We rent small machines to vegetable growers and nurseries, whose seasonal staff use them hard and hand them on. We need an unmanned tracked carrier with a railed load bed, which also works with our implements.

1. Volume: 100 a year. Build cost: aim below 14,000 euros.
2. Payload: 200 kg, including two 600 x 400 mm crates side by side, held by 35 mm straps. Bed floor no higher than 800 mm.
3. Overall: at most 1,500 mm long, 950 mm wide and 900 mm high. At most 400 kg empty, for our trailers.
4. Soft ground: no more than 25 kPa mean pressure, laden. Over crop ridges, 140 mm clear across the middle 300 mm.
5. At least 3.5 km/h. Laden, it must turn on the spot, climb a 30% slope and hold there without power. It must pull 2 kN on the level.
6. Three hours' work at 1,200 W average. Our chargers and implements are 48 V; implements draw up to 30 A.
7. Our implements have 16 mm pins: two lower ones 200 mm above the ground, 384 mm apart, and two upper ones 422 mm up, 534 mm apart and 23.5 mm further back.
8. It is driven by radio, with the operator in sight. Emergency stops to ISO 13850 at front, rear and on the remote must cut drive and implement. A dead machine must be towable.
9. Mud, stones, rain and dust, up to 40 °C, and washing with a garden hose.
10. It will be driven into gateposts at full power. Depot staff must be able to set track tension from outside with hand tools, and reach the fuses without stripping the machine.
11. The maker is a farm-machinery works with cutting, forming, machining, welding and painting. Its suppliers cover castings, forgings, mouldings, gears, heat treatment, electronics and standard drives.

**Design reasoning**

**What the brief asks of the structure**

The limit case is 400 kg empty plus 200 kg payload, so 600 kg. The structural estimate is 300 kg empty.

- Slope of 30%: 600 x 9.81 x 0.287 = 1.69 kN, plus about 0.28 kN rolling resistance at 5%.
- Turn on the spot at friction 0.7, with 690 mm of track on the ground and tracks 600 mm apart: about 1.33 kN a side with rolling resistance.
- One wheel on a stone: 5.2 kN, 1.8 times one side's weight at 600 kg.
- Gatepost: the steady push of both tracks at their peak, 3.8 kN. The blow on arrival comes on top and needs a test.

**Layout: a narrow hull between the tracks**

1. *Hull above the axles.* The hull is 376 mm wide with its floor 162 mm up, so it passes over a ridge. Battery and drives sit inside it, low down. A battery under the bed would be easier to change, but would put 42 kg high on a slope.

2. *Motors lengthwise.* Two inline gearmotors across the hull lose: each motor with brake and encoder is already 223 mm long, and the hull is 366 mm wide inside. Right-angle reducers 112 mm wide fit side by side, with the motors pointing forward.

3. *Raised rear sprocket.* Its axis is 283 mm up. At wheel height, 120 mm, the shaft would pass below the hull floor. With the sprocket at the rear, forward drive tightens the ground run and the short run up from it, and the idler stays on the slack side.

4. *Low hitch.* With the machine balanced over its middle wheels, the nose lifts when pull times hitch height exceeds weight times 345 mm. From the 200 mm lugs that takes a pull of 1.7 times the weight, more than soil gives. From the 422 mm bar 0.8 is enough, which good grip can bring, so that bar takes only the top links.

**Drive, from motor to track**

5. *Motor and ratio.* 1,500 W at 3,000 rpm is 4.8 N m. Through 30:1 at an assumed 92% that gives 132 N m and 100 rpm. Nine teeth at 72 mm pitch make 3.9 km/h, at a working radius of 103 mm.
   - Rated pull: 2 x 132 / 0.103 = 2.56 kN.
   - The turn needs 114 N m a side at 500 kg and 137 at 600 kg. The second uses some of the 195 N m peak. The reducer is rated at 350.
   - Spring brakes of 4 N m give 120 N m a side, or 2.33 kN together.

6. *Shaft and bearings.* The design load on the sprocket is 6.9 kN, 37.5 mm outside the outer 6207 bearing. With 63.4 mm between bearings, the outer one takes 11.0 kN, below its static rating of about 15 kN. Bending in the 35 mm shaft at that bearing is 259 N m / 4,209 mm³ = 61 MPa. A 6 mm doubler outside and a rib inside spread the load over the 5 mm wall.

7. *Sprocket.* It is sand-cast in 42CrMo4 with drafted faces. The bore, keyway and hub ends are then machined and the teeth hardened. Cutting this disc and hub from solid would waste most of the bar.

**Keeping the track on among stones**

8. *Sprung idler.* A plain screw adjuster is cheaper, but a stone caught in the track would load the shaft and wall without limit. A 128 N/mm die spring, squeezed 26 mm, holds 3.3 kN. That is 2.0 kN in the track, only 5% above one side's peak pull of 1.9 kN. The spring's tolerance and the slack run's tension can use that up, so the preload for reversing must be reworked. It gives 12 mm more, at 4.9 kN; a bigger stone still meets the stop, with a load on shaft and wall that has yet to be worked out.

9. *Adjustment.* The idler moves 17 mm out and 53 mm back on a 50 mm ground stainless plunger in two greased bushes. Screw and jam nut are turned with open spanners from outside, in front of the track frame or through a notch in its top plate.

10. *Wheels.* Six wheels, each with two 180 mm rims 80 mm apart, straddle guide teeth 70 mm wide. Each wheel has two sealed 6205 bearings on a fixed 25 mm C45 axle. At 5.2 kN the axle bends at about 55 MPa (2.6 kN x 32.5 mm / 1,527 mm³). Seals run on hardened sleeves, which can be replaced without scrapping the axle.

**Bed, body and bumper**

11. *Load path.* Four 25 mm square posts carry the bed straight to the hull, so the body's 1.5 mm walls need not hold it up. Bearers are 30 x 30 x 2 mm tube. Half the payload at mid-span between posts gives 1,000 N x 630 mm / 4 / 1,961 mm³ = 80 MPa.

12. *Folded body.* The cost aim settles this. A moulded shell needs tools that 100 a year repay slowly; flat facets come from the laser and brake. The top cover and rear panel are aluminium to save mass.

13. *Bumper.* It is 850 mm wide, to cover the axle ends, which span 846 mm; at 650 mm a post could pass it and strike a track. The tube ends stand 224 mm outside the brackets. A steady 3.8 kN there would bring a 40 x 3 mm tube to 3,800 N x 224 mm / 3,003 mm³ = 283 MPa, above the 235 MPa yield of S235. The 50 x 4 mm tube, with 6,162 mm³, stays at 138 MPa.

**Power, stopping and cables**

14. A 48 V, 100 Ah battery holds 4.8 kWh. Two filtered fans blow air past it and the motors to a louvred exit at the rear.

15. Both stop buttons, the remote's stop contacts and a switch at each brake release lie in series. They open a safety relay, which drops both contactors, the driver's torque and the brake feeds. A pulled release knob frees its brake for towing and also prevents driving.

16. Heavy leads run from battery through a 150 A fuse, isolator and contactor to the driver. Leads cross the electronics tray in two acetal combs. Motors, body and bed station have keyed plugs. There are no hoses.

**Making it at 100 a year**

- Hull, frames, ribs and brackets: S235 plate, laser-cut, folded where needed, welded, then powder coated. Threads are masked.
- Rails, posts, bearers, bumper: stock tube, sawn or coped.
- Hubs, rims, rollers, axles, barrels: turned; hubs are bored after welding so that the bearings line up.
- Idler arm and crown: S355 bar and plate, with the axle seat reamed after welding.
- Bearing housings: turned 6061, with bearing bore and locating recess in one chucking.
- Gaskets, mat, window, combs: laser-cut sheet.
- Control board: etched FR4, varnished.
- Bought: tracks, motors, reducers, battery, electrics, bearings, seals, springs, fasteners.

**Assembly and service**

1. Weld and coat hull, wheels and bed.
2. Fit release switches, gearmotors, bearing housings with their shafts, and sprockets.
3. Fit tensioners, wheels (shimmed, nuts at 150 N m), idlers and top rollers.
4. Clamp in the battery; add tray, fans and front plate.
5. Draw the idlers back, wind on the tracks and tension them.
6. Fit body, lid, cover and bed, plug in the bed's leads, then close the hatch.

The rear hatch opens onto fuses and motor plugs.

**Check against the brief**

| Need | Verdict |
|---|---|
| 100 a year | Met: the main dedicated tooling is one sand-casting pattern |
| Cost | Not costed, and must be priced against 14,000 euros; served by folded sheet, stock tube, mild steel and standard drives |
| 200 kg, crates, straps | Met: 811 x 710 mm inside the rails, so the two crates have 11 mm to spare lengthwise; slots 46 x 7 mm |
| Bed height | Met: 683 mm; crates are lifted over a 773 mm rail |
| Size | Met: 1,322 x 850 x 794 mm, over bumper brackets and lugs, bumper ends and antenna |
| Mass | To be tested: 300 kg estimated |
| Ground pressure | Met: 23.7 kPa at 600 kg over two 690 x 180 mm patches |
| Ridge clearance | Met: 160 mm under the drain valves, 354 mm between axle ends |
| Speed | Met: 3.9 km/h |
| Turn, climb and hold | Met by calculation: climbing takes 1.97 of 2.56 kN, holding 1.69 of 2.33 kN; a 600 kg turn uses peak torque, 137 of 195 N m |
| Pull | Met: 2.27 kN after rolling resistance, given grip |
| Three hours | Met: 4 h at 1,200 W, or 3.2 h on 80% of the charge |
| Implement pins | Met: 16.5 mm eyes at the given places |
| 48 V, 30 A supply | Not yet met: a blade fuse should carry only about 75% of its rating for long, which is 22.5 A for a 30 A fuse. So the fuse is 40 A (30 / 0.75), with fuse block and socket rated to match and leads of 6 mm². That leaves nothing for heat, so fuse, block, socket and leads need a higher rating; a long run at 30 A must then show that they hold in the closed body at 40 °C outside |
| Radio, stops, towing | Not yet met; the receiver is built in, and its hand-held transmitter has a stop button. ISO 13850 wants yellow behind the red buttons, but the nose is red and the rear case black: both need yellow plates. Stops and towing must then be tested |
| 40 °C, mud, hose | Not yet met; the fan inlet is the weak place: its 4 mm holes and open mesh let a hose jet through, so it needs a baffle, then a test |
| Gatepost | Not yet met: the bumper covers the full width and takes the steady push, but the blow at full speed is not worked out and needs a test. At 600 kg and 3.9 km/h it brings 352 J, which bumper, brackets and hull must take |
| Fuses | To be tested: eight screws free the rear hatch, but the fuses stand at its lower corners, 80 to 180 mm in and under leads |
| Track tension | To be tested: outside spanners, but with the idler right back the screw's flats lie about 20 mm below the frame's top plate; if a spanner cannot swing there, the two flats must become a hexagon |

Trade-offs I accept, save those marked open:

- Axle ends stand 33 mm outside the tracks and, even behind the bumper, can catch a post in a turn or in reverse. Open: they need guards.
- There is no suspension and no obstacle sensor. Anyone in the carrier's path depends on the operator, so the transmitter has levers that spring back and stop the tracks when let go. Open: a risk assessment must show that this is enough, or a sensor be added.
- Changing the battery means removing bed, body and tray.
- Dry bushes could add about 28% to the recoil force, so greasing matters. Open: wall, shaft and bearings must be recalculated at that force.
- Hull wall stress at the sprocket is estimated at 120 MPa, or 180 if the plates slip; strain gauges must confirm it.

The model below still lacks a bumper worked out and tested for the blow of a gatepost, axle guards, yellow stop plates, a baffle at the fans, a higher-rated implement supply and a reworked idler preload. That holds up its release.

design.py (build123d, millimetres) builds the pieces and their assembly, and ends with product, the parts list, where each made piece names the folder of its shop programs. Its other words: bodies: what moves as one, the first standing still; joins: how the copies of a body hold; joints: a tree, each at 0 in the pose drawn; stops: copies that meet at the end of a range; couples: gears, screws, belts and cables; followers: pushed along until they touch; rolls: how it runs on the floor; springs: their two ends; cables: drawn only; order: each copy with the way it comes from, and how far; show: about six seconds of the product at work; along: threaded on before the wire is fixed; carries: the load of its use; yearly: how many are made in a year; spec: the ratings, loads, sizes and flows of such a product; drives: what moves each axis; tools: tool points with their payload. Part 1 of 4:

FILE: design.py
"""Tracked farm carrier: two rubber tracks, a welded hull, a folded body and a railed deck.

x points to the robot's left, y to its rear, z up; the origin is on the floor under the middle wheels.
"""
import math

from build123d import *


SIDES = (1, -1)  # left, right

# ---- Track: stock size 180 x 72 x 35
TRACK_X, TRACK_W, LINKS = 300, 180, 35
CARCASS, LUG_H, CORD = 15, 15, 13  # cord line, from the inner face
CORE_PHASE = -5
LUG = [(18, 15), (18, 36), (0, 62), (0, 85), (17, 85), (17, 70), (32, 52), (49, 51), (49, 32), (36, 30), (36, 15)]
LUG_CORE = 27
GUIDE_ROOT, GUIDE_TIP, GUIDE_H = (24, 70), (38, 51), 29
TRACK_HOLE, CORE_BAR = (32, 23), (26, 23, 1)  # the bare middle of each core stands between two holes

# ---- Wheels, idlers and top rollers
WHEEL_D, WHEEL_PITCH = 180, 345
WHEEL_YS = (-WHEEL_PITCH, 0, WHEEL_PITCH)
AXLE_Z = CARCASS + LUG_H + WHEEL_D / 2
RIM_WALL, RIM_W, RIM_GAP, IDLER_W = 5, 35, 80, 20
WEB_T, WEB_GAP, WEB_SEAT, WEB_PLAY = 5, 106, 172, 0.4  # each rim is bored to a shoulder for its web
HUB_D, HUB_COLLAR, HUB_L, IDLER_HUB_L = 63, 65, 144, 66
WHEEL_BEARING = (25, 52, 15, 33.6)  # 6205: bore, outside, width, inner ring
WHEEL_SEAL = (32, 52, 7)  # DIN 3760
SEAT_DEPTH, SEAT_FIT = 23, 0.02  # N7 seats for outer rings that turn
HUB_SEAT = WHEEL_BEARING[1] - SEAT_FIT
HUB_CLIP, ROLLER_CLIP = (55, 2.15, 2, 4.7), (31.4, 1.3, 1.2, 3)  # DIN 472: groove's diameter and width, ring's thickness and breadth
AXLE_D, AXLE_THREAD, AXLE_PITCH, AXLE_END, AXLE_SHOULDER, AXLE_RUN_OUT = 24.96, 20, 1.5, 123, 91, 2.5
SPACER_D, SPACER_BORE, SPACER_EDGE = 33.5, 26, 0.3  # 350 mm2 of C45 bear 119 kN; the axle nuts, tightened to 150 N m, give 42
SHAFT_TAP_DEPTH = 22
AXLE_KEY, AXLE_KEY_DEPTH = 8, 8  # a hexagon socket holds the axle while its nuts are turned
SPACER_COLLAR = (50, 8)  # it centres the spacer in the hub until the axle is in
SHIM = (25, 35, 0.5)  # DIN 988, chosen to fill the welded fork
HUB_CAP = (55, 6, 9)  # flange, depth in the hub, height outside it
ROLLER_D, ROLLER_L, ROLLER_X, ROLLER_RECESS = 62, 34, 371, 3
ROLLER_BEARING = (10, 30, 9, 16.4)  # 6200
DRIVE_Y, DRIVE_Z, IDLER_Y = 405, 283, -423
ROLLER_Z = DRIVE_Z + (WHEEL_D - ROLLER_D) / 2

# ---- Hull
HULL_X, HULL_T, HULL_Z, HULL_TOP = 188, 5, 162, 428
HULL_FRONT, HULL_REAR, HULL_LIP = -554, 544, 32
FLOOR_Z, LIP_X = HULL_Z + HULL_T, 168
FRONT_T, FRONT_Y, FOLD_Z, FOLD_ANGLE, FRONT_WING = 2, -558, 190, 25, (196, 328, 50)
FRONT_SCREWS = [(-517, 209), (-517, 306)]
FAN, FAN_T, FAN_HOLES, FAN_ZS = 92, 25, 82.5, (249, 349)  # 92 mm fan
WALL_T, WALL_FOLD, WALL_FOOT, WALL_SHELF = 2, (192, 35), 8, 18  # the welded wall behind the front plate; its fold's height and angle
HULL_GASKET_T, HULL_GASKET_FITTED = 6, 4  # round the fans and under the rear lid
WALL_Y = FRONT_Y + FRONT_T + HULL_GASKET_FITTED
EXIT, EXIT_T, EXIT_CUT, EXIT_HOLES, EXIT_Z = 150, 6, 125, 138, 270  # louvred exit filter
DRAINS, DRAIN_HOLE = [(150, -500), (-150, 500)], 12
FILTER_T = 6
VENT_D, VENT_PITCH, VENT_COUNT = 4, (7, 7.5), (12, 25)
BUMPER_Y, BUMPER_Z, BUMPER_D, BUMPER_L, BUMPER_WALL, CAP_T, CAP_R = -645, 374, 50, 840, 4, 5, 4  # with its caps it covers the axle ends
CAP_SPIGOT = (BUMPER_D - 2 * BUMPER_WALL - 0.5, 3)
BRACKET_T, BRACKET_H, BRACKET_L = 8, 80, 168
TOOL_BAR, TOOL_BAR_WALL, TOOL_BAR_L, TOOL_BAR_Z, TOOL_LUG_XS, TOOL_LUG_T = 45, 3, 570, 422, (258, 276), 6
TOOL_BAR_PLAY, HITCH_EYE = 1, 16.5  # for 16 mm hitch pins
HITCH_Y, HITCH_Z, HITCH_LUG = 595, 200, (95, 48, 8)  # an implement pulls on these low lugs and takes its top link from the tool bar
POST, POST_WALL, POST_YS, PAD_T = 25, 2, (-290, 340), 10
BULKHEAD_Y, BULKHEAD_T, STOP_T = 20, 3, 6  # a motor can be drawn off its reducer behind it
RIB_W, RIB_T, CROSS_H, CROSS_T = 50, 6, 130, 5  # they back the gussets inside the hull
RIB_SLOT, RIB_SLOT_PITCH, CROSS_WINDOW = (40, 24), 50, (90, 70)  # the cooling air passes here
DRIVE_RIB_Y, DOUBLER_D, DOUBLER_T = 322, 210, 6  # rib and doubler spread the sprocket's overhung load over the wall

# ---- Track frames
FRAME_Z, FRAME_TOP_T, FRAME_T, FRAME_L, FRAME_GAP = 240, 5, 6, 680, 172
FRAME_X = TRACK_X + FRAME_GAP / 2 + FRAME_T
FRAME_EAR = [(340, 75), (372, 32), (372, -22), (352, -52), (315, -52), (285, -21)]
FRAME_HOLE, FRAME_EDGE = (161, 82, 32), 4
IDLER_NOTCH, SPROCKET_NOTCH = (234, 332, 94), (284, 366, 46)  # from x, to x, depth; the second lets the sprocket slide on
TOP_WINDOW, INNER_WINDOW = ((250, 10), 58, 160), ((165, 48), 190, 76)  # middle, width, height; soil falls out here
GUSSET_YS, GUSSET_T, GUSSET_W, GUSSET_H = (-255, -93, 215), 6, 200, 102
UPRIGHT_X, UPRIGHT_T, UPRIGHT_W, UPRIGHT_H, UPRIGHT_GATE = 382, 8, 140, 86, (86, 36)
LUG_BOLT_Y, LUG_BOLT_Z, BRACE_Z, BRACE_H, BRACE_T = 22, 305, 274, 25, 8

# ---- Tensioner
# It lies in the idler's plane, 7 degrees off the line of the track's pull. Places along it count from the idler's axle.
RECOIL_ANGLE = 25
TIGHTEN, SLACKEN, RECOIL = 17, 53, 12  # the idler's travel: 29 mm more loop, 87 less, and 20 for a stone
ARM_H, ARM_T, ARM_NOSE, ARM_OFFSET, ARM_BORE = 40, 25, 22, 35, 25
CROWN_AT, CROWN_T, CROWN_D = 113, 12, 56
PLUNGER_AT, PLUNGER_TUBE, PLUNGER_D, PLUNGER_L = CROWN_AT + CROWN_T, (50, 4), 49.96, 200
BARREL_AT, BARREL_L, BARREL_D, BARREL_BORE, BARREL_COLLAR = 190, 192, 63, 51, (75, 26)
BARREL_FLOOR, BARREL_END_T = BARREL_AT + BARREL_L, 6
WIPER, GUIDE_BUSH, BUSH_SPAN = (58, 5, 8), (50.04, 55, 20), 94  # wiper's outside, case and lip; ISO 3547 bush as fitted
BUSHES_AT = (BARREL_AT + WIPER[1], BARREL_AT + WIPER[1] + BUSH_SPAN)
HANGERS_AT, HANGER_T, HANGER_H, HANGER_END = (245, 340), 6, 84, 56
NIPPLE_AT, NIPPLE_D, NIPPLE_L = 226, 6, 5.5
DOG_AT, DOG_SCREW, DOG, DOG_PLAY, DOG_TIP = 275, (12, 25), (8.5, 6), 0.2, 20.5  # ISO 4028; its dog runs in the plunger's slot
DOG_SEAT, DOG_SEAT_D = BARREL_COLLAR[0] / 2 - 2, 22
JACK_D, JACK_PITCH, JACK_L, JACK_BODY, JACK_NECK, JACK_TIP, JACK_RUN_OUT = 16, 2, 171, (22, 78), 21, (13, 10, 10), 4  # tip: diameter, length, flats
JAM_TURN = 180  # the jam nut is slackened so far before the screw is turned
SPRING, SPRING_FITTED = (40, 20, 127), 101  # ISO 10243: hole, rod, free length; 128 N/mm gives 3.3 kN, more than the track pulls in reverse
SLEEVE_HEAD, SLEEVE_DEPTH, SLEEVE_FLATS, SLEEVE_STUD, STUD_RUN_OUT = (39, 20), 96, 14, (12, 19), 2.2
SLEEVE_AT, STUD_WASHER = BARREL_FLOOR - SPRING_FITTED - SLEEVE_HEAD[1], (24, 13, 2.5)  # ISO 7089

# ---- Drive
TEETH, TOOTH_R, SPROCKET_T, SPROCKET_HUB, SPROCKET_BORE = 9, 106, 18, (48, -14, 38), 30
SPROCKET_HOLES = (6, 36, 56)
KEY_W, KEY_H, KEY_SEAT = 8, 7, 4  # DIN 6885 key 8 x 7
RATIO, PINION_Z, REDUCER_W, REDUCER_BORE, REDUCER_FACE = 30, 75, 112, 28, 112  # size 075 helical-hypoid reducer
SPIGOT_D, SPIGOT_H, DRIVE_PCD = 95, 7, 115  # output face of the size 075 reducer
REDUCER_X = HULL_X - HULL_T - REDUCER_W / 2
MOTOR, MOTOR_L, MOTOR_SHAFT, MOTOR_HOLES, BRAKE_D, BRAKE_L, ENCODER_L = 110, 170, 19, 92, 87, 37, 16  # 110 frame
LEVER_AT, LEVER_R, LEVER_W, RELEASE_TRAVEL, RELEASE_AT = 15, 105, 12, 14, (45, 374)  # the brakes' hand release
LEVER_Y, LEVER_Z = DRIVE_Y - REDUCER_FACE - MOTOR_L - LEVER_AT, DRIVE_Z + PINION_Z - LEVER_R
SWITCH, SWITCH_HOLES, SWITCH_PIN, SWITCH_TRAVEL, SWITCH_GLAND = (30, 16, 50), (20, 25), (6, 12), 9, (8, 5)  # a limit switch behind each lever
SWITCH_Y, SWITCH_Z, SWITCH_BRACKET_T = LEVER_Y + LEVER_W / 2 + 1 + SWITCH_PIN[1], 292, 6
SHAFT_BEARING, SHAFT_SEAL = (35, 72, 17, 47), (35, 52, 7)  # 6207 and DIN 3760
HOUSING_D, HOUSING_L, HOUSING_FLANGE, HOUSING_FLANGE_T, HOUSING_SEAT = 88, 96, 136, 12, 83
HOUSING_BOSS, HOUSING_HOLE = (99, 1 - HULL_T), 99.6  # the boss passes doubler and wall, and centres the reducer's spigot
HOUSING_RECESS = SPIGOT_H - HULL_T + 0.6  # the shaft's end float outlasts the plate's tolerance
BEARING_XS = (HULL_X + HOUSING_RECESS, HULL_X + HOUSING_SEAT - SHAFT_BEARING[2])
SHAFT_FROM, SHAFT_SEAT = 70, 35.01
KEYS = {"reducer": (REDUCER_X, 80, REDUCER_BORE), "sprocket": (TRACK_X + 12, 40, SPROCKET_BORE)}

# ---- Body
SKIN, BODY_X, BODY_Z, BODY_TOP, SEAM_Y, BODY_REAR = 1.5, 310, 430, 647.5, -340, 385
NOSE_Y, NOSE_Z, SLOPE, FACET_X, FACET_Y = -566, 436, 47, 190, -460
CORNER_RELIEF, SEAM_GAP = 1, 0.8  # the nose is one folded sheet; the beads that close its corners are not drawn
WINDOW, WINDOW_S, WINDOW_SCREWS, WINDOW_T = (272, 138), 155, (283, 151), 3
PANE, GASKET_T, GASKET_FITTED, PANE_SPACER_D = (304, 172), 3, 2, 7  # the foam is squeezed by a third
STOP_AT, KEY_AT, PANEL_HOLE = (276, 222), (0, 42), 22.3  # IEC 60947-5-1 panel hole
LAMPS = [(79 + 20.5 * k, 455 + 14.5 * k) for k in range(3)]
SKIRT_FROM, SKIRT_Z, SKIRT_SCREW_Z = -472, 398, 408
SKIRT_SCREW_YS = (-398, -294, 57, 250)
CLIP_SCREW, CABLE_CLIP = (200, 635), (7, 1.5, 12, 13)  # inside, the screw holds a P-clip: bore, band, width, drop
RETURN_L, RETURN_SCREW_X, SEAM_SCREW_ZS = 21, 295, (455, 530, 605)  # return flanges carry the gaskets of the seams and the cover
RETURN_X, COVER_Z = BODY_X - 2 * SKIN - RETURN_L, BODY_TOP + GASKET_FITTED
COVER_FRONT, COVER_END_XS, COVER_END_YS, COVER_SIDE_YS = -366, (-240, 0, 240), (-352, 372), [5 + 165 * k for k in range(-2, 3)]
CHEEK_SCREWS = [(293, -430), (293, -365)]
REAR_SCREWS = [(294, 460), (294, 620)]
GLAND_AT, ISOLATOR_AT, CHARGE_AT, STATION_SOCKET_X = (245, 538), (-232, 590), (225, 475), -262
HATCH, HATCH_Z, HATCH_LAP = (260, 140), 530, 20  # the fuses and the motors' plugs lie just behind it
COAX, COAX_Z = {"Receiver": 30, "Radio": 0, "Computer": -30}, 630  # the antenna's three sockets
PANEL_LIP, COVER_EAVE = 12, 3
LID_T, LID_X, LID_YS, LID_SCREW_YS = 3, 184, (394, 548.5), (420, 520)  # it lifts straight off behind the body
SILL_T, SILL_YS, SILL_SCREW_Y = 2, (355, 408), 362

# ---- Deck and rail
DECK_T, DECK_X, DECK_FRONT, DECK_REAR, DECK_CORNER, DECK_Z = 2, 390, -423, 528, 46, 652
WALL_TOP, WALL_WING = 724, (-201, -133, -115)
BEARER, BEARER_WALL, OUTRIGGER_YS = 30, 2, (-295, 125, 490)
DECK_RIB, DECK_RIB_WALL, DECK_RIB_COUNT = 25, 1.5, 5
BEARER_Z = COVER_Z + SKIN + BEARER / 2
DECK_TOP = BEARER_Z + BEARER / 2 + DECK_T
STRAP_SLOT, FRONT_SLOT_X, WING_SLOT_Y, HIGH_SLOT_Z, LOW_SLOT_YS, LOW_SLOT_Z = (46, 7), 281, -343, 707, (175, 418), 667
RAIL_D, RAIL_WALL, RAIL_X, RAIL_FRONT, RAIL_REAR, RAIL_Z = 30, 1.5, 370, -403, 512, 758
RAIL_CORNER, RAIL_KNEE, RAIL_CROSS_Y, RAIL_POST_D, RAIL_POST_WALL = 42, 26, 436, 25, 2
RAIL_POSTS = [(s * x, y) for s in SIDES for x, y in ((240, RAIL_FRONT), (RAIL_X, OUTRIGGER_YS[0]), (RAIL_X, OUTRIGGER_YS[1]), (RAIL_X, 466))]
SOCKET_AT, SOCKET_BOX, SOCKET_T, SOCKET_BOLT_XS = (331, 403, 598), (40, 42, 35), 4, (318, 348)
ANTENNA_Y, PERCH_T, PERCH_W, PERCH_YS = 495, 2, 90, (442, 535)  # behind the rear rail and clear of the load
ANTENNA_Z, GROMMET_HOLE = RAIL_Z + RAIL_D / 2 + 3, 20
CONDUIT_Y = 545
# Reset and a second stop button stand on the deck's rear right corner, behind the rear rail and 330 mm above the track
STATION, STATION_AT, STATION_BUTTON_X, STATION_HOLES, STATION_GLAND = (106, 68, 46), (-291, OUTRIGGER_YS[2]), 27, (90, 50), (14, 14, 25)

# ---- Electrics
BATTERY = (260, 520, 220)
MAT_T, CUSHION_T, CUSHION_FITTED, BATTERY_PLAY = 3, 10, 7, 3
BATTERY_Y, BATTERY_Z = BULKHEAD_Y - BATTERY[1] / 2, FLOOR_Z + MAT_T
TIE_L, TIE_W, TIE_T, TIE_YS = 311, 40, 8, GUSSET_YS[:2]
TIE_X, TIE_Z = HULL_X - HULL_T - RIB_W + POST / 2, BATTERY_Z + BATTERY[2] + CUSHION_FITTED
BATTERY_POSTS = {"plus": (100, -68, 16, 232), "minus": (-100, -68, 16, 232), "data": (-60, -68, 12, 228)}
TRAY_T, TRAY_X, TRAY_YS, TRAY_SCREW_YS = 6, 180, (-275, 320), (-240, 50, 290)
TRAY_Z = HULL_TOP + TRAY_T
BOARD, BOARD_T, BOARD_AT, BOARD_HOLES, STANDOFF = (120, 80), 1.6, (-70, -70), (110, 70), 12
BOARD_Z = HULL_TOP + STANDOFF
BOARD_PLUGS = {"supply": (-38, 32), "driver": (-14, 32), "computer": (10, 32), "relay": (34, 32),
               "fans": (-30, -32), "radio": (-14, -32), "right lamps": (0, -32), "tool": (15, -32), "left lamps": (30, -32)}
# Units on the tray: place, base plate, case, screw holes, and terminals (x, y, diameter, height)
FOOT_T = 4
UNITS = {
    "Motor driver": ((0, 120), (200, 140), (170, 130, 48), [(x, y) for x in (-92, 92) for y in (-60, 60)],
                     {"plus": (60, -52, 16, 62), "minus": (-60, -52, 16, 62), "can": (0, -52, 12, 58), "enable": (30, -52, 10, 58),
                      "brakes": (-30, -52, 10, 58)}),
    "Contactor": ((115, 6), (84, 56), (54, 54, 58), [(-35, 0), (35, 0)],
                  {"in": (0, -14, 16, 72), "out": (0, 14, 16, 72), "coil": (-18, 0, 8, 64)}),
    "Tool contactor": ((15, 18), (70, 40), (44, 38, 44), [(-29, 0), (29, 0)],
                       {"in": (12, -9, 10, 54), "out": (12, 9, 10, 54), "coil": (-14, 0, 8, 50)}),
    "Main fuse": ((-130, 255), (40, 124), (36, 96, 24), [(0, -55), (0, 55)], {"in": (0, -31, 16, 40), "out": (0, 31, 16, 40)}),
    "Converter": ((-105, 10), (98, 74), (72, 72, 32), [(-43, 0), (43, 0)], {"in": (-20, 26, 10, 40), "out": (20, 26, 10, 40)}),
    "Fuse block": ((130, 262), (60, 96), (56, 70, 26), [(0, -42), (0, 42)],
                   {"plus": (0, -26, 9, 34), "minus": (-18, -26, 9, 34), "key": (-18, 26, 9, 34), "converter": (-18, 0, 9, 34),
                    "switched": (18, -26, 9, 34), "tool": (18, 0, 12, 34), "charge": (0, 26, 12, 34)}),
    "Safety relay": ((30, -70), (74, 112), (68, 84, 70), [(0, -49), (0, 49)],
                     {"button": (22, -11, 8, 76), "radio": (22, 11, 8, 76), "coil": (22, 33, 8, 76), "enable": (0, 33, 8, 76), "brakes": (0, 11, 8, 76),
                      "tool order": (-22, -11, 8, 76), "board": (-22, 11, 8, 76), "station": (0, -11, 8, 76), "tool coil": (-22, 33, 8, 76),
                      **{(name, s): (s * x, -32, 8, 80) for s in SIDES for name, x in (("brake", 24), ("release", 8))}}),
    "Radio": ((115, -70), (90, 60), (64, 56, 30), [(-39, 0), (39, 0)], {"stop": (-20, 14, 8, 38), "board": (-20, -14, 8, 38), "antenna": (20, 0, 7, 38)}),
    "Body socket": ((110, -150), (96, 44), (70, 40, 26), [(-42, 0), (42, 0)],
                    {"plug": (18, 0, 23, 36), "key": (-26, 12, 8, 32), "stop": (-10, 12, 8, 32), "left lamps": (-10, -12, 8, 32), "right lamps": (-26, -12, 8, 32)}),
    "Computer": ((-45, -195), (200, 120), (172, 116, 50), [(x, y) for x in (-93, 93) for y in (-45, 45)],
                 {"supply": (-60, 46, 12, 58), "can": (-20, 46, 12, 58), "battery": (-40, 46, 12, 58), "antenna": (0, 46, 7, 58),
                  "display": (20, 46, 12, 58), "receiver": (60, 46, 12, 58)}),
    "Receiver": ((105, -232), (78, 50), (52, 46, 22), [(-33, 0), (33, 0)], {"data": (-15, 10, 8, 30), "antenna": (15, 10, 7, 30)}),
}
# Keyed plugs with a screw ring: thread, pitch, outside, length
PLUGS, PLUG_THREAD_L = {"Phase": (20, 1, 26, 45), "Signal": (8, 1, 11, 32), "Body": (23, 1, 28, 45), "Antenna": (11, 0.9, 15, 28),
                        "Station": (12, 1, 15, 40)}, 7
# Lanes of the cables through the two combs on the tray: x, diameter
MOTOR_LANES, DRIVER_PLUG_Y, DRIVER_PLUG_Z = {"phases": (70, 12), "hall": (48, 5), "encoder": (20, 5)}, 75, 28
RELAY_LANES = {"brake": (34, 5), "release": (7, 4)}
FRONT_LANES = {"plus": (BATTERY_POSTS["plus"][0], 10), "minus": (BATTERY_POSTS["minus"][0], 10), "data": (BATTERY_POSTS["data"][0], 4),
               "display": (-20, 6), "key": (0, 5), "stop": (80, 5),
               **{("fan", n): (60 + 8 * n, 3) for n in range(len(FAN_ZS))},
               **{("lamp", s, n): (s * (120 + 8 * n), 3) for s in SIDES for n in range(len(LAMPS))}}
COMB_T, COMB_TAP_DEPTH = 10, 14
COMBS = {"front": (-265, 300, 100, 130), "rear": (292, 190, DRIVER_PLUG_Z, 88)}  # y, width, height of the lanes, x of the screws

# ---- Standard parts: across, high, key
BUTTON_HEADS = {3: (5.7, 1.65, 2), 4: (7.6, 2.2, 2.5), 5: (9.5, 2.75, 3), 6: (10.5, 3.3, 4), 8: (14, 4.4, 5), 10: (17.5, 5.5, 6)}  # ISO 7380
CAP_HEADS = {4: (7, 4, 3), 8: (13, 8, 6)}  # ISO 4762
HEX_HEADS = {5: (8, 3.5), 10: (16, 6.4)}  # ISO 4017
THIN_NUTS = {12: (18, 6), 16: (24, 8)}  # ISO 4035
LOCK_NUTS = {4: (7, 3.2, 5), 5: (8, 4.7, 6.2), 8: (13, 6.8, 9.2), 10: (16, 8.4, 11.4), 12: (18, 10.8, 14.4), 20: (30, 18, 24)}  # ISO 7040: flats, height of the hexagon, height with the collar
PANEL_NUTS = {12: (17, 4, 1), 22: (27, 5, 1.5), 25: (30, 5, 1.5), 40: (46, 6, 1.5)}  # flats, height, pitch
CLINCH_HOLE = 6.4  # M5 self-clinching nut
ON_FLOOR = (Align.CENTER, Align.CENTER, Align.MIN)
HANGING = (Align.CENTER, Align.CENTER, Align.MAX)


# ============================================================ Places and shared features

def sin(degrees):
    return math.sin(math.radians(degrees))


def cos(degrees):
    return math.cos(math.radians(degrees))


def tan(degrees):
    return math.tan(math.radians(degrees))


def facing(origin, normal, x_dir=(1, 0, 0)):
    return Plane(origin, x_dir, normal).location


def outboard(side, x, y, z):
    """z away from the robot's middle, x to its rear."""
    return facing((side * x, y, z), (side, 0, 0), (0, 1, 0))


def inboard(side, x, y, z):
    return facing((side * x, y, z), (-side, 0, 0), (0, 1, 0))


def standing(side, x, y, z):
    """For a plate that stands lengthwise: z away from the middle, y up."""
    return facing((side * x, y, z), (side, 0, 0), (0, side, 0))


def crosswise(side, x, y, z):
    """For a plate that stands across: x away from the middle, y up."""
    return facing((side * x, y, z), (0, -side, 0), (side, 0, 0))


def forward(x, y, z):
    return facing((x, y, z), (0, -1, 0))


def rearward(x, y, z):
    return facing((x, y, z), (0, 1, 0))


def downward(x, y, z):
    return facing((x, y, z), (0, 0, -1))


def corners(width, height):
    return [(x * width / 2, y * height / 2) for x in SIDES for y in SIDES]


def both_sides(points):
    """A symmetric outline from its right half."""
    return [*points, *((-x, y) for x, y in reversed(points))]


def setback(angle, t):
    """From the sharp outside corner to the start of a bend whose inside radius is one thickness."""
    return 2 * t * tan(angle / 2)


def bend(face, a, b, angle, t):
    """Bends the sheet on face at its edge a-b (the sheet lies right of it), and gives the flange's plane."""
    start, end = face.from_local_coords(a), face.from_local_coords(b)
    along, up = (end - start).normalized(), face.z_dir
    hinge = Axis(start + up * (2 * t if angle > 0 else -t), along if angle > 0 else -along)
    revolve(Face(Wire.make_polygon([start, end, end + up * t, start + up * t])), hinge, abs(angle))
    return Plane(hinge.position + (start - hinge.position).rotate(hinge, abs(angle)), along, up.rotate(hinge, abs(angle)))


def flange(face, a, b, angle, t, length, ear=0):
    """A bend with a plain flange after it; ears run out past the bend's ends to close a box's corners."""
    wing, width = bend(face, a, b, angle, t), math.dist(a, b)
    outline = dict.fromkeys([(0, 0), (width, 0), (width + ear, ear), (width + ear, length), (-ear, length), (-ear, ear)])
    rim = [wing.from_local_coords(p) for p in outline]
    extrude(Face(Wire.make_polygon(rim)), amount=t, dir=wing.z_dir)
    return wing


def seen_on(face, *points):
    """Points in space, as a sketch on face sees them."""
    return [(p.X, p.Y) for p in (face.to_local_coords(Vector(point)) for point in points)]


def inset(points, by):
    """A clockwise outline with each edge moved in by its own amount."""
    lines = []
    for a, b, step in zip(points, points[1:] + points[:1], by):
        way = (Vector(b) - Vector(a)).normalized()
        lines.append((Vector(a) + Vector(way.Y, -way.X) * step, way))
    meet = [p + u * ((q - p).cross(v).Z / u.cross(v).Z) for (p, u), (q, v) in zip(lines[-1:] + lines, lines)]
    return [(p.X, p.Y) for p in meet]


def shortened(a, b, by):
    step = (Vector(b) - Vector(a)).normalized() * by
    return [(p.X, p.Y) for p in (Vector(a) + step, Vector(b) - step)]


def section(outside, inside=(), edge=0.5):
    """Half section of a round piece from its steps (diameter, from, to[, chamfer]), outside corners chamfered."""
    def ring(steps):
        return [(Vector(d / 2, 0, z), own[0] if own else edge) for d, z0, z1, *own in steps for z in (z0, z1)]
    rim = ring(outside) + ring(inside or [(0, outside[0][1], outside[-1][2])])[::-1]
    points = []
    for (a, _), (p, size), (b, _) in zip(rim[-1:] + rim, rim, rim[1:] + rim[:1]):
        size = min(size, 0.8 * (a - p).length, 0.8 * (b - p).length)
        if p.X > 0 and size and (p - a).cross(b - p).Y < 0:
            points += [p + (a - p).normalized() * size, p + (b - p).normalized() * size]
        else:
            points.append(p)
    return Face(Wire.make_polygon(points))


def tube(d, wall, length, start=(0, 0), end=(0, 0)):
    """Round tube along z; each end is sawn at a mitre (toward x) and a bevel (toward y)."""
    with BuildPart() as part:
        with BuildSketch(Plane.XY.offset(-d)):
            Circle(d / 2)
            Circle(d / 2 - wall, mode=Mode.SUBTRACT)
        extrude(amount=length + 2 * d)
        for z, (mitre, bevel), keep in ((0, start, Keep.TOP), (length, end, Keep.BOTTOM)):
            split(bisect_by=Plane((0, 0, z), z_dir=(-tan(mitre), -tan(bevel), 1)), keep=keep)
    return part.part


def box_tube(size, wall, length):
    """Square hollow section along z."""
    with BuildPart() as part:
        with BuildSketch():
            RectangleRounded(size, size, wall)
            Rectangle(size - 2 * wall, size - 2 * wall, mode=Mode.SUBTRACT)
        extrude(amount=length)
    return part.part


TRACK_TURNS = [Vector(0, y, z) for y, z in ((-WHEEL_PITCH, AXLE_Z), (WHEEL_PITCH, AXLE_Z), (DRIVE_Y, DRIVE_Z), (IDLER_Y, DRIVE_Z))]
CORD_R = WHEEL_D / 2 + CORD
TRACK_RUNS = [b - a for a, b in zip(TRACK_TURNS, TRACK_TURNS[1:] + TRACK_TURNS[:1])]
TRACK_PITCH = (sum(run.length for run in TRACK_RUNS) + 2 * math.pi * CORD_R) / LINKS


def on_track(link):
    """The track's inner face at that core: x along the track, z outward."""
    s = (CORE_PHASE + link * TRACK_PITCH) % (LINKS * TRACK_PITCH)
    for start, run, after in zip(TRACK_TURNS, TRACK_RUNS, TRACK_RUNS[1:] + TRACK_RUNS[:1]):
        wrap = math.radians(run.get_angle(after)) * CORD_R
        if s <= run.length + wrap:
            way = run.normalized().rotate(Axis.X, math.degrees(max(s - run.length, 0) / CORD_R))
            out = way.rotate(Axis.X, -90)
            return Plane(start + run.normalized() * min(s, run.length) + out * WHEEL_D / 2, way, out)
        s -= run.length + wrap


TOOTH_WAY = max((on_track(k + 0.5).z_dir for k in range(LINKS)), key=lambda way: way.Y + way.Z)


def driven(side, x):
    """On the sprocket's axis, with x toward a tooth that stands in a hole of the track."""
    return facing((side * x, DRIVE_Y, DRIVE_Z), (side, 0, 0), TOOTH_WAY)


RECOIL_WAY, UNDER_RECOIL = Vector(0, cos(RECOIL_ANGLE), -sin(RECOIL_ANGLE)), Vector(0, -sin(RECOIL_ANGLE), -cos(RECOIL_ANGLE))


def on_recoil(side, s, x_dir=UNDER_RECOIL):
    """On the tensioner's axis, s behind the idler's axle: z along it, x toward its underside."""
    return facing(Vector(side * TRACK_X, IDLER_Y, DRIVE_Z) + RECOIL_WAY * s, RECOIL_WAY, x_dir)


def under_recoil(side, s, r):
    """On the tensioner's underside, looking away from its axis."""
    return facing(on_recoil(side, s).position + UNDER_RECOIL * r, UNDER_RECOIL)


def on_slope(x, s):
    """On the outside of the nose, s up from its lower edge."""
    return facing((x, NOSE_Y + s * cos(SLOPE), NOSE_Z + s * sin(SLOPE)), (0, -sin(SLOPE), cos(SLOPE)))


def on_facet(side, u, z):
    """On the outside of a corner facet, u along it from its front edge."""
    way = Vector(side * (BODY_X - FACET_X), FACET_Y - NOSE_Y).normalized()
    return facing(Vector(side * FACET_X, NOSE_Y, z) + way * u, way.cross(Vector(0, 0, side)), way)


DRIVE_BOLTS = [(DRIVE_PCD / 2 * cos(22.5 + 45 * k), DRIVE_PCD / 2 * sin(22.5 + 45 * k)) for k in range(8)]
FAN_SCREWS = [(x, zc + z) for zc in FAN_ZS for x, z in corners(FAN_HOLES, FAN_HOLES)]
VENT_GRID = [(VENT_PITCH[0] * (i - (VENT_COUNT[0] - 1) / 2), sum(FAN_ZS) / 2 + VENT_PITCH[1] * (j - (VENT_COUNT[1] - 1) / 2))
             for j in range(VENT_COUNT[1]) for i in range(VENT_COUNT[0])]
VENTS = [p for p in VENT_GRID if min(math.dist(p, screw) for screw in FAN_SCREWS) > 7.5]
UNIT_SCREWS = [(at[0] + x, at[1] + y) for at, _, _, holes, _ in UNITS.values() for x, y in holes]
BOARD_SCREWS = [(BOARD_AT[0] + x, BOARD_AT[1] + y) for x, y in corners(*BOARD_HOLES)]
COMB_SCREWS = [(s * x, y) for y, _, _, x in COMBS.values() for s in SIDES]
POSTS = [(s * LIP_X, y) for s in SIDES for y in POST_YS]
COVER_HOLES = {"front": [(x, COVER_END_YS[0]) for x in COVER_END_XS], "rear": [(x, COVER_END_YS[1]) for x in COVER_END_XS],
               **{s: [(s * RETURN_SCREW_X, y) for y in COVER_SIDE_YS] for s in SIDES}}
COVER_SCREWS = [hole for holes in COVER_HOLES.values() for hole in holes]
STATION_SCREWS = [(STATION_AT[0] + x, STATION_AT[1] + y) for x, y in corners(*STATION_HOLES)]
LID_SCREWS = [(s * LIP_X, y) for s in SIDES for y in LID_SCREW_YS]
HATCH_SCREWS = [(i * (HATCH[0] + HATCH_LAP) / 2, j * (HATCH[1] + HATCH_LAP) / 2) for i in (-1, 0, 1) for j in (-1, 0, 1) if i or j]
LIP_EDGE = HULL_X - HULL_LIP


# ============================================================ Hull

def make_hull_tub():
    t, half, height = HULL_T, HULL_X - 2 * HULL_T, HULL_TOP - HULL_Z - 4 * HULL_T
    toe = HULL_FRONT + 14
    with BuildPart() as part:
        floor = Plane.XY
        with BuildSketch(floor):
            Polygon((-half, toe), (half, toe), (half, HULL_REAR), (-half, HULL_REAR), align=None)
            with Locations(*DRAINS):
                Circle(DRAIN_HOLE / 2, mode=Mode.SUBTRACT)
        extrude(amount=t)
        for s in SIDES:
            wall = bend(floor, *[(s * half, HULL_REAR), (s * half, toe)][::s], 90, t)

            def spots(*points):
                return seen_on(wall, *((0, y, z - HULL_Z) for y, z in points))
            low, high = HULL_Z + 2 * t, HULL_Z + 2 * t + height
            with BuildSketch(wall):
                Polygon(*spots((toe, low), (HULL_FRONT, FRONT_WING[0]), (HULL_FRONT, high), (HULL_REAR, high), (HULL_REAR, low)), align=None)
                with Locations(*spots((DRIVE_Y, DRIVE_Z))):  # bearing housing's boss and screws
                    Circle(HOUSING_HOLE / 2, mode=Mode.SUBTRACT)
                    with Locations(*DRIVE_BOLTS):
                        Circle(4.5, mode=Mode.SUBTRACT)
                with Locations(*spots(*FRONT_SCREWS, *((y, SKIRT_SCREW_Z) for y in SKIRT_SCREW_YS))):  # M5
                    Circle(2.5, mode=Mode.SUBTRACT)
            extrude(amount=t)
            lip = flange(wall, *sorted(spots((HULL_FRONT, high), (HULL_REAR, high))), 90, t, HULL_LIP - 2 * t)
            with BuildSketch(lip):  # M5 for tray, sill and lid
                with Locations(*seen_on(lip, *((s * LIP_X, y, 0) for y in (*TRAY_SCREW_YS, SILL_SCREW_Y, *LID_SCREW_YS)))):
                    Circle(2.5)
            extrude(amount=t, mode=Mode.SUBTRACT)
    return part.part


def make_front_wall():
    """It shuts the tub behind the front plate; only the fans pass it."""
    t, (knee, angle) = WALL_T, WALL_FOLD
    half, shelf, foot = HULL_X - HULL_T - 0.2, LIP_EDGE - 0.2, HULL_X - 2 * HULL_T
    fold, under_lip, top = knee + setback(angle, t), HULL_TOP - HULL_T - 0.2, HULL_TOP - 2 * t
    slope = (knee - FLOOR_Z) / cos(angle) - setback(angle, t) - setback(90 - angle, t)
    with BuildPart() as part:
        face = Plane((0, 0, 0), (-1, 0, 0), (0, 1, 0))
        with BuildSketch(face) as plate:
            Polygon(*both_sides([(half, fold), (half, under_lip), (shelf, under_lip), (shelf, top)]), align=None)
            fillet([v for v in plate.vertices() if abs(v.X) > foot and v.Y > fold + 1], HULL_T)
            with Locations((0, sum(FAN_ZS) / 2)):
                RectangleRounded(FAN + 2, FAN_ZS[1] - FAN_ZS[0] + FAN + 2, 5, mode=Mode.SUBTRACT)
        extrude(amount=t)
        flange(face, (-shelf, top), (shelf, top), 90, t, WALL_SHELF)
        chin = bend(face, (half, fold), (-half, fold), angle, t)
        with BuildSketch(chin):
            with Locations((half, 0)):
                Polygon(*both_sides([(half, 0), (half, slope - HULL_T), (foot, slope)]), align=None)
        extrude(amount=t)
        flange(chin, (half - foot, slope), (half + foot, slope), 90 - angle, t, WALL_FOOT)
    return part.part


def make_fan_gasket():
    with BuildPart() as part:
        with BuildSketch():
            RectangleRounded(FAN + 20, FAN_ZS[1] - FAN_ZS[0] + FAN + 18, 8)
            with GridLocations(1, FAN_ZS[1] - FAN_ZS[0], 1, len(FAN_ZS)):
                RectangleRounded(FAN, FAN, 5, mode=Mode.SUBTRACT)
        extrude(amount=HULL_GASKET_T)
    return part.part


REAR_WALL_Z = (HULL_Z + HULL_TOP) / 2


def make_rear_wall():
    with BuildPart() as part:
        with BuildSketch() as plate:
            Rectangle(2 * HULL_X, HULL_TOP - HULL_Z)
            fillet(plate.vertices(), 2 * HULL_T)
            with Locations((0, EXIT_Z - REAR_WALL_Z)):
                RectangleRounded(EXIT_CUT, EXIT_CUT, 1.5, mode=Mode.SUBTRACT)
                with Locations(*corners(EXIT_HOLES, EXIT_HOLES)):  # M4
                    Circle(2, mode=Mode.SUBTRACT)
            with Locations(*((s * RELEASE_AT[0], RELEASE_AT[1] - REAR_WALL_Z) for s in SIDES)):
                Circle(6.2, mode=Mode.SUBTRACT)
        extrude(amount=HULL_T)
    return part.part


def make_bulkhead():
    with BuildPart() as part:
        with BuildSketch() as plate:
            Rectangle(2 * (HULL_X - HULL_T) - 0.4, HULL_TOP - HULL_Z - 2 * HULL_T)
            chamfer(plate.vertices(), 8)
            with GridLocations(170, 1, 2, 1):
                RectangleRounded(140, 180, 20, mode=Mode.SUBTRACT)
        extrude(amount=BULKHEAD_T)
    return part.part


def make_hull_rib():
    top, step, corner = HULL_TOP - HULL_T - FLOOR_Z - 0.5, TIE_Z - PAD_T - FLOOR_Z, HULL_T + 1
    with BuildPart() as part:
        with BuildSketch():
            Polygon((-RIB_W, 0), (-corner, 0), (0, corner), (0, top - corner), (-corner, top), (POST - RIB_W, top),
                    (POST - RIB_W, step), (-RIB_W, step), align=None)
            with Locations((POST / 2 - RIB_W, step)):  # room for the tap
                RectangleRounded(10, 20, 2, mode=Mode.SUBTRACT)
            with Locations((-RIB_W / 2, step / 2 - 5)):
                with GridLocations(1, RIB_SLOT_PITCH, 1, 4):
                    SlotOverall(*RIB_SLOT, rotation=90, mode=Mode.SUBTRACT)
        extrude(amount=RIB_T / 2, both=True)
    return part.part


def make_drive_rib():
    """It stiffens the wall against the track's pull on the sprocket."""
    corner = HULL_T + 1
    with BuildPart() as part:
        with BuildSketch():
            Polygon((-RIB_W, 0), (-corner, 0), (0, corner), (0, CROSS_H), (-RIB_W / 2, CROSS_H), align=None)
        extrude(amount=RIB_T / 2, both=True)
    return part.part


def make_drive_doubler():
    """Welded all round to the wall, and clamped to it by the housing's screws."""
    with BuildPart() as part:
        with BuildSketch():
            Circle(DOUBLER_D / 2)
            Circle(HOUSING_HOLE / 2, mode=Mode.SUBTRACT)
            with Locations(*DRIVE_BOLTS):
                Circle(4.5, mode=Mode.SUBTRACT)
        extrude(amount=DOUBLER_T)
    return part.part


def make_switch_bracket():
    """It stands forward from the cross plate; its origin is under the switch's nose."""
    with BuildPart() as part:
        with BuildSketch() as plate:
            Rectangle(SWITCH[0] + 6, GUSSET_YS[2] - CROSS_T / 2 - SWITCH_Y, align=(Align.CENTER, Align.MIN))
            fillet(plate.vertices().group_by(Axis.Y)[0], 4)
            with Locations(*((s * SWITCH_HOLES[0] / 2, SWITCH_HOLES[1]) for s in SIDES)):  # M4
                Circle(2, mode=Mode.SUBTRACT)
        extrude(amount=-SWITCH_BRACKET_T)
    return part.part


def make_cross_plate():
    with BuildPart() as part:
        with BuildSketch() as plate:
            Rectangle(2 * (HULL_X - HULL_T) - 0.4, CROSS_H, align=(Align.CENTER, Align.MIN))
            chamfer(plate.vertices().group_by(Axis.Y)[0], 12)
            with Locations(*((s * (CROSS_WINDOW[0] / 2 + 12), CROSS_H / 2) for s in SIDES)):
                RectangleRounded(*CROSS_WINDOW, 20, mode=Mode.SUBTRACT)
            with Locations(*((s * REDUCER_X, LEVER_Z - FLOOR_Z) for s in SIDES)):  # M8
                Circle(4, mode=Mode.SUBTRACT)
        extrude(amount=CROSS_T / 2, both=True)
    return part.part


def make_battery_stop():
    with BuildPart() as part:
        with BuildSketch() as plate:
            Rectangle(200, 25, align=(Align.CENTER, Align.MIN))
            chamfer(plate.vertices().group_by(Axis.Y)[-1], 6)
        extrude(amount=STOP_T)
    return part.part


def make_tapped_pad():
    with BuildPart() as part:
        with BuildSketch():
            RectangleRounded(POST, POST, 2)
            Circle(4, mode=Mode.SUBTRACT)  # M8
        extrude(amount=PAD_T)
    return part.part


DECK_POST_L = COVER_Z - PAD_T - HULL_TOP


def make_deck_post():
    return box_tube(POST, POST_WALL, DECK_POST_L)


def make_bumper_bracket():
    with BuildPart() as part:
        with BuildSketch() as plate:
            Rectangle(BRACKET_L, BRACKET_H, align=(Align.MIN, Align.CENTER))
            fillet(plate.vertices().group_by(Axis.X)[-1], 6)
            Circle(BRACKET_H / 2)
            Circle(BUMPER_D / 2 + 0.2, mode=Mode.SUBTRACT)
        extrude(amount=BRACKET_T)
    return part.part


def make_bumper_tube():
    return tube(BUMPER_D, BUMPER_WALL, BUMPER_L)


def make_bumper_cap():
    spigot, depth = CAP_SPIGOT
    with BuildPart() as part:
        revolve(section([(spigot, -depth, 0), (BUMPER_D, 0, CAP_T, 0)]), Axis.Z)
        fillet(part.edges().sort_by(Axis.Z)[-1], CAP_R)
    return part.part


def make_tool_bar():
    return box_tube(TOOL_BAR, TOOL_BAR_WALL, TOOL_BAR_L)


def make_tool_lug():
    reach, hole = TOOL_BAR / 2 + 24, TOOL_BAR + TOOL_BAR_PLAY
    with BuildPart() as part:
        with BuildSketch():
            RectangleRounded(hole + 12, hole + 12, 6)
            with Locations((reach / 2, 0)):  # eye for an implement's pin
                SlotCenterToCenter(reach, 36)
            with Locations((reach, 0)):
                Circle(HITCH_EYE / 2, mode=Mode.SUBTRACT)
            RectangleRounded(hole, hole, TOOL_BAR_WALL, mode=Mode.SUBTRACT)
        extrude(amount=TOOL_LUG_T)
    return part.part


def make_hitch_lug():
    length, height, t = HITCH_LUG
    with BuildPart() as part:
        with BuildSketch() as plate:
            Rectangle(length, height, align=(Align.MAX, Align.CENTER))
            fillet(plate.vertices().group_by(Axis.X)[0], 6)
            Circle(height / 2)
            Circle(HITCH_EYE / 2, mode=Mode.SUBTRACT)
        extrude(amount=t)
    return part.part


def make_front_plate():
    t = FRONT_T
    half, fold, (low, high, depth) = HULL_X - t, FOLD_Z + setback(FOLD_ANGLE, t), FRONT_WING
    with BuildPart() as part:
        face = Plane((0, 0, 0), (-1, 0, 0), (0, 1, 0))
        with BuildSketch(face):
            Polygon(*both_sides([(half, fold), (half, HULL_TOP - 1)]), align=None)
            with Locations(*FAN_SCREWS):
                Circle(2.25, mode=Mode.SUBTRACT)
            with Locations(*VENTS):
                Circle(VENT_D / 2, mode=Mode.SUBTRACT)
        extrude(amount=t)
        flange(face, (half, fold), (-half, fold), FOLD_ANGLE, t, 30)
        for s in SIDES:
            wing = bend(face, *[(s * half, high), (s * half, low)][::s], 90, t)
            with BuildSketch(wing):
                Polygon(*seen_on(wing, *((0, y, z) for y, z in ((2 * t, high), (depth, high), (depth, HULL_Z + 3), (16, HULL_Z + 3), (2 * t, low)))), align=None)
                with Locations(*seen_on(wing, *((0, y - FRONT_Y, z) for y, z in FRONT_SCREWS))):
                    Circle(3, mode=Mode.SUBTRACT)
            extrude(amount=t)
    return part.part

def make_sill():
    """It bridges the tub under the body's rear edge, and carries that edge's seal."""
    t, (front, rear), half = SILL_T, SILL_YS, LIP_EDGE - 6
    with BuildPart() as part:
        with BuildSketch():
            Polygon(*both_sides([(HULL_X - 1, front), (HULL_X - 1, rear)]), align=None)
            with Locations(*((s * LIP_X, SILL_SCREW_Y) for s in SIDES)):
                Circle(3, mode=Mode.SUBTRACT)
        extrude(amount=t)
        flange(Plane.XY, (half, front), (-half, front), -90, t, 12)
    return part.part


def make_rear_lid():
    with BuildPart() as part:
        with BuildSketch():
            with Locations((0, sum(LID_YS) / 2)):
                RectangleRounded(2 * LID_X, LID_YS[1] - LID_YS[0], 4)
            with Locations(*LID_SCREWS):
                Circle(3, mode=Mode.SUBTRACT)
        extrude(amount=LID_T)
    return part.part


def make_lid_gasket():
    front, rear = SILL_YS[1], LID_YS[1]
    with BuildPart() as part:
        with BuildSketch():
            Polygon(*both_sides([(LID_X, rear), (LID_X, front), (LIP_EDGE, front), (LIP_EDGE, rear - 10)])[::-1], align=None)
            with Locations(*LID_SCREWS):
                Circle(3, mode=Mode.SUBTRACT)
        extrude(amount=HULL_GASKET_T)
    return part.part


# ============================================================ Track frames

DOUBLER_NOTCH = FRAME_L / 2 - DRIVE_Y + math.ceil(math.sqrt((DOUBLER_D / 2) ** 2 - (DRIVE_Z - FRAME_Z) ** 2))


def make_frame_top():
    (x, y), *window = TOP_WINDOW
    with BuildPart() as part:
        with BuildSketch():
            Rectangle(FRAME_X - FRAME_T - HULL_X, FRAME_L, align=(Align.MIN, Align.CENTER))
            for end, (near, far, depth) in ((-1, IDLER_NOTCH), (1, SPROCKET_NOTCH)):
                with Locations((near - HULL_X, end * FRAME_L / 2)):
                    RectangleRounded(far - near, 2 * depth, 8, align=(Align.MIN, Align.CENTER), mode=Mode.SUBTRACT)
            with Locations((0, FRAME_L / 2)):  # here it is welded to the doubler
                Rectangle(2 * DOUBLER_T, 2 * DOUBLER_NOTCH, mode=Mode.SUBTRACT)
            with Locations((x - HULL_X, y)):
                RectangleRounded(*window, 20, mode=Mode.SUBTRACT)
        extrude(amount=FRAME_TOP_T / 2, both=True)
    return part.part


def frame_plate(top):
    """A side of a track frame about its middle axle, as far up as top."""
    with BuildSketch(mode=Mode.PRIVATE) as plate:
        Polygon(*both_sides([(FRAME_L / 2, top - AXLE_Z), *FRAME_EAR]), align=None)
        fillet(plate.vertices().filter_by_position(Axis.Y, -100, 100), 24)
        with Locations(*((y, 0) for y in WHEEL_YS)):
            Circle(WHEEL_BEARING[0] / 2 + 0.2, mode=Mode.SUBTRACT)
    return plate.sketch


def make_frame_side(edge=FRAME_EDGE):
    with BuildPart() as part:
        extrude(frame_plate(FRAME_Z), amount=FRAME_T, dir=(0, 0, 1))
        if edge:
            fillet(part.edges().filter_by(Axis.X).group_by(Axis.Y)[-1].sort_by(Axis.Z)[-1], edge)
        with Locations(*((s * FRAME_HOLE[0], FRAME_HOLE[1], FRAME_T) for s in SIDES)):
            Hole(FRAME_HOLE[2] / 2)
    return part.part


def make_inner_frame_side():
    middle, *window = INNER_WINDOW
    with BuildPart() as part:
        extrude(frame_plate(FRAME_Z - FRAME_TOP_T), amount=FRAME_T / 2, both=True)
        with BuildSketch():
            with Locations(middle):
                RectangleRounded(*window, 25)
        extrude(amount=FRAME_T, both=True, mode=Mode.SUBTRACT)
    return part.part


def make_gusset():
    with BuildPart() as part:
        with BuildSketch():
            Polygon((0, 0), (GUSSET_W, 0), (GUSSET_W, 5), (0, GUSSET_H), align=None)
        extrude(amount=GUSSET_T / 2, both=True)
    return part.part


def make_upright():
    with BuildPart() as part:
        with BuildSketch():
            Rectangle(UPRIGHT_W, UPRIGHT_H, align=(Align.CENTER, Align.MIN))
            RectangleRounded(UPRIGHT_GATE[0], 2 * UPRIGHT_GATE[1], 4, mode=Mode.SUBTRACT)
            with Locations(*((s * LUG_BOLT_Y, LUG_BOLT_Z - FRAME_Z) for s in SIDES)):
                Circle(5.5, mode=Mode.SUBTRACT)
            with Locations((0, UPRIGHT_H - 13)):
                Circle(4.5, mode=Mode.SUBTRACT)
        extrude(amount=UPRIGHT_T)
    return part.part


def make_brace():
    with BuildPart() as part:
        with BuildSketch():
            Rectangle(UPRIGHT_X - HULL_X, BRACE_H, align=Align.MIN)
        extrude(amount=BRACE_T / 2, both=True)
    return part.part


def make_roller_lug():
    drop = ROLLER_Z - LUG_BOLT_Z
    with BuildPart() as part:
        with BuildSketch() as plate:
            Polygon(*both_sides([(40, -drop - 16), (27, 14)]), align=None)
            fillet(plate.vertices(), 6)
            Circle(5.2, mode=Mode.SUBTRACT)
            with Locations(*((s * LUG_BOLT_Y, -drop) for s in SIDES)):
                Circle(5.5, mode=Mode.SUBTRACT)
        extrude(amount=UPRIGHT_T)
    return part.part


ROLLER_FACE = ROLLER_L - ROLLER_RECESS


def make_roller():
    _, seat, width, _ = ROLLER_BEARING
    shoulder = ROLLER_FACE - 2 * width
    with BuildPart() as part:
        revolve(section([(ROLLER_D, 0, ROLLER_L, 2)], [(25, 0, shoulder), (seat - SEAT_FIT, shoulder, ROLLER_L)]), Axis.Z)
        with Locations((0, 0, ROLLER_FACE)):  # circlip's groove
            Cylinder(ROLLER_CLIP[0] / 2, ROLLER_CLIP[1], align=ON_FLOOR, mode=Mode.SUBTRACT)
    return part.part


ROLLER_GAP = UPRIGHT_X - UPRIGHT_T - ROLLER_X + ROLLER_RECESS


def make_roller_spacer():
    with BuildPart() as part:
        revolve(section([(15.5, 0, ROLLER_GAP)], [(10.2, 0, ROLLER_GAP)], 0), Axis.Z)
    return part.part


# ============================================================ Wheels and idlers

RIM_BORE = WHEEL_D - 2 * RIM_WALL


def stepped_rim(width, shoulder):
    with BuildPart() as part:
        revolve(section([(WHEEL_D, 0, width)], [(RIM_BORE, 0, shoulder, 0.2), (WEB_SEAT, shoulder, width)]), Axis.Z)
    return part.part


def make_wheel_rim():
    return stepped_rim(RIM_W, (WEB_GAP - RIM_GAP) / 2)


def make_idler_rim():
    return stepped_rim(IDLER_W, (IDLER_W - WEB_T) / 2)


def make_wheel_web():
    with BuildPart() as part:
        with BuildSketch():
            Circle((WEB_SEAT - WEB_PLAY) / 2)
            Circle(HUB_D / 2 + 0.1, mode=Mode.SUBTRACT)
        extrude(amount=WEB_T)
    return part.part


def bored_hub(outside):
    """One bore right through takes both 6205 bearings and their seals; a circlip stops each bearing."""
    end = outside[-1][2]
    with BuildPart() as part:
        revolve(section(outside, [(HUB_SEAT, -end, end, 1)]), Axis.Z)
        with Locations(*((0, 0, s * (end - SEAT_DEPTH - HUB_CLIP[1] / 2)) for s in SIDES)):
            Cylinder(HUB_CLIP[0] / 2, HUB_CLIP[1], mode=Mode.SUBTRACT)
    return part.part


def make_wheel_hub():
    end, web = HUB_L / 2, WEB_GAP / 2
    return bored_hub([(HUB_D, -end, -web, 1), (HUB_COLLAR, -web, web, 0.2), (HUB_D, web, end, 1)])


def make_idler_hub():
    end, web = IDLER_HUB_L / 2, -WEB_T / 2
    return bored_hub([(HUB_COLLAR, -end, web, 0.2), (HUB_D, web, end, 1)])


def bush(outside, bore, length, edge=0.5):
    with BuildPart() as part:
        revolve(section([(outside, 0, length, edge)], [(bore, 0, length, min(edge, 0.5))]), Axis.Z)
    return part.part


WHEEL_SPAN, IDLER_SPAN = HUB_L - 2 * SEAT_DEPTH, IDLER_HUB_L - 2 * SEAT_DEPTH
SLEEVE_L = (FRAME_GAP - WHEEL_SPAN) / 2 - WHEEL_BEARING[2] - SHIM[2]
IDLER_SEAT = IDLER_SPAN / 2 + WHEEL_BEARING[2]


def collared_spacer(length):
    d, (collar, width), edge = SPACER_D, SPACER_COLLAR, SPACER_EDGE
    near, far = (length - width) / 2, (length + width) / 2
    with BuildPart() as part:
        revolve(section([(d, 0, near, edge), (collar, near, far), (d, far, length, edge)], [(SPACER_BORE, 0, length, edge)]), Axis.Z)
    return part.part


def make_wheel_spacer():
    return collared_spacer(WHEEL_SPAN)


def make_idler_spacer():
    return collared_spacer(IDLER_SPAN)


def make_axle_sleeve():
    """Hardened and ground for the seal's lips."""
    return bush(WHEEL_SEAL[0], WHEEL_BEARING[0] + 0.1, SLEEVE_L, 1)


def make_wheel_axle():
    with BuildPart() as part:  # M20 x 1.5 at both ends
        revolve(section([(AXLE_THREAD, -AXLE_END, -AXLE_SHOULDER, 1.6), (AXLE_D, -AXLE_SHOULDER, AXLE_SHOULDER, 1),
                         (AXLE_THREAD, AXLE_SHOULDER, AXLE_END, 1.6)]), Axis.Z)
        for end in (Plane.XY.offset(AXLE_END), Plane(downward(0, 0, -AXLE_END))):
            with BuildSketch(end):
                RegularPolygon(AXLE_KEY / 2, 6, major_radius=False)
            extrude(amount=-AXLE_KEY_DEPTH, mode=Mode.SUBTRACT)
            with Locations(end):  # room for the broach's chips
                Hole(AXLE_KEY / 2, AXLE_KEY_DEPTH + 3)
    return part.part


STUB_SEAT, STUB_END = ARM_T + ARM_OFFSET - IDLER_SEAT, ARM_T + ARM_OFFSET + IDLER_SEAT - 0.5


def make_idler_axle():
    with BuildPart() as part:
        revolve(section([(ARM_BORE + 0.05, 0, ARM_T, 1), (WHEEL_SEAL[0], ARM_T, STUB_SEAT), (AXLE_D, STUB_SEAT, STUB_END, 1)]), Axis.Z)
        with Locations((0, 0, STUB_END)):  # M10
            Hole(5, SHAFT_TAP_DEPTH)
    return part.part


IDLER_WASHER_T, END_WASHER_T = 5, 6


def make_idler_washer():
    return bush(WHEEL_SEAL[0], 10.5, IDLER_WASHER_T)


# ============================================================ Tensioner

def make_idler_arm():
    """x along the tensioner, z outward along the idler's axle."""
    with BuildPart() as part:
        with Locations((-ARM_NOSE, 0)):
            Box(ARM_NOSE + CROWN_AT, ARM_H, ARM_T, align=(Align.MIN, Align.CENTER, Align.MIN))
        with Locations((0, 0, ARM_T)):
            Hole(ARM_BORE / 2)
    return part.part


def make_idler_crown():
    """It joins the arm to the plunger, and takes the tension screw's thrust."""
    with BuildPart() as part:
        with BuildSketch():
            Circle(CROWN_D / 2)
            Rectangle(ARM_OFFSET + ARM_T, ARM_H, align=(Align.MIN, Align.CENTER))
            Circle(JACK_D / 2 + 0.3, mode=Mode.SUBTRACT)
        extrude(amount=CROWN_T)
    return part.part


PLUNGER_SLOT = (DOG_AT - PLUNGER_AT + (TIGHTEN - SLACKEN) / 2, TIGHTEN + SLACKEN + DOG[0], DOG[0] + DOG_PLAY)  # middle, length, width


def make_plunger():
    """Its slot keeps the idler upright and ends its travel both ways."""
    (d, wall), (middle, length, width) = PLUNGER_TUBE, PLUNGER_SLOT
    with BuildPart() as part:
        revolve(section([(PLUNGER_D, 0, PLUNGER_L, 1)], [(d - 2 * wall, 0, PLUNGER_L)]), Axis.Z)
        with BuildSketch(Plane((0, 0, middle), (0, 0, 1), (1, 0, 0))):
            SlotOverall(length, width)
        extrude(amount=d, mode=Mode.SUBTRACT)
    return part.part


BARREL_SEAT = BUSHES_AT[1] + GUIDE_BUSH[2] - BARREL_AT
COLLAR_ENDS = [DOG_AT - BARREL_AT - s * BARREL_COLLAR[1] / 2 for s in SIDES]


def make_barrel():
    """One bore takes the wiper and both bushes; its collar gives the dog screw a deep thread."""
    (near, far), (wiper, case, _) = COLLAR_ENDS, WIPER
    with BuildPart() as part:
        revolve(section([(BARREL_D, 0, near), (BARREL_COLLAR[0], near, far), (BARREL_D, far, BARREL_L)],
                        [(wiper, 0, case), (GUIDE_BUSH[1], case, BARREL_SEAT, 1), (BARREL_BORE, BARREL_SEAT, BARREL_L)]), Axis.Z)
        with Locations(facing((BARREL_COLLAR[0] / 2, 0, DOG_AT - BARREL_AT), (1, 0, 0), (0, 1, 0))):  # M12
            CounterBoreHole(DOG_SCREW[0] / 2, DOG_SEAT_D / 2, BARREL_COLLAR[0] / 2 - DOG_SEAT, BARREL_D / 2)
        with Locations(facing((BARREL_D / 2, 0, NIPPLE_AT - BARREL_AT), (1, 0, 0), (0, 1, 0))):  # M6
            Hole(NIPPLE_D / 2, BARREL_D / 2)
    return part.part


def make_barrel_end():
    """The spring's seat; the flats of its hole keep the sleeve from turning."""
    with BuildPart() as part:
        Cylinder(BARREL_D / 2 - 3, BARREL_END_T, align=ON_FLOOR)
        with BuildSketch():
            Circle(SPRING[1] / 2 + 0.2)
            Rectangle(BARREL_D, SLEEVE_FLATS + 0.4, mode=Mode.INTERSECT)
        extrude(amount=BARREL_END_T, mode=Mode.SUBTRACT)
    return part.part
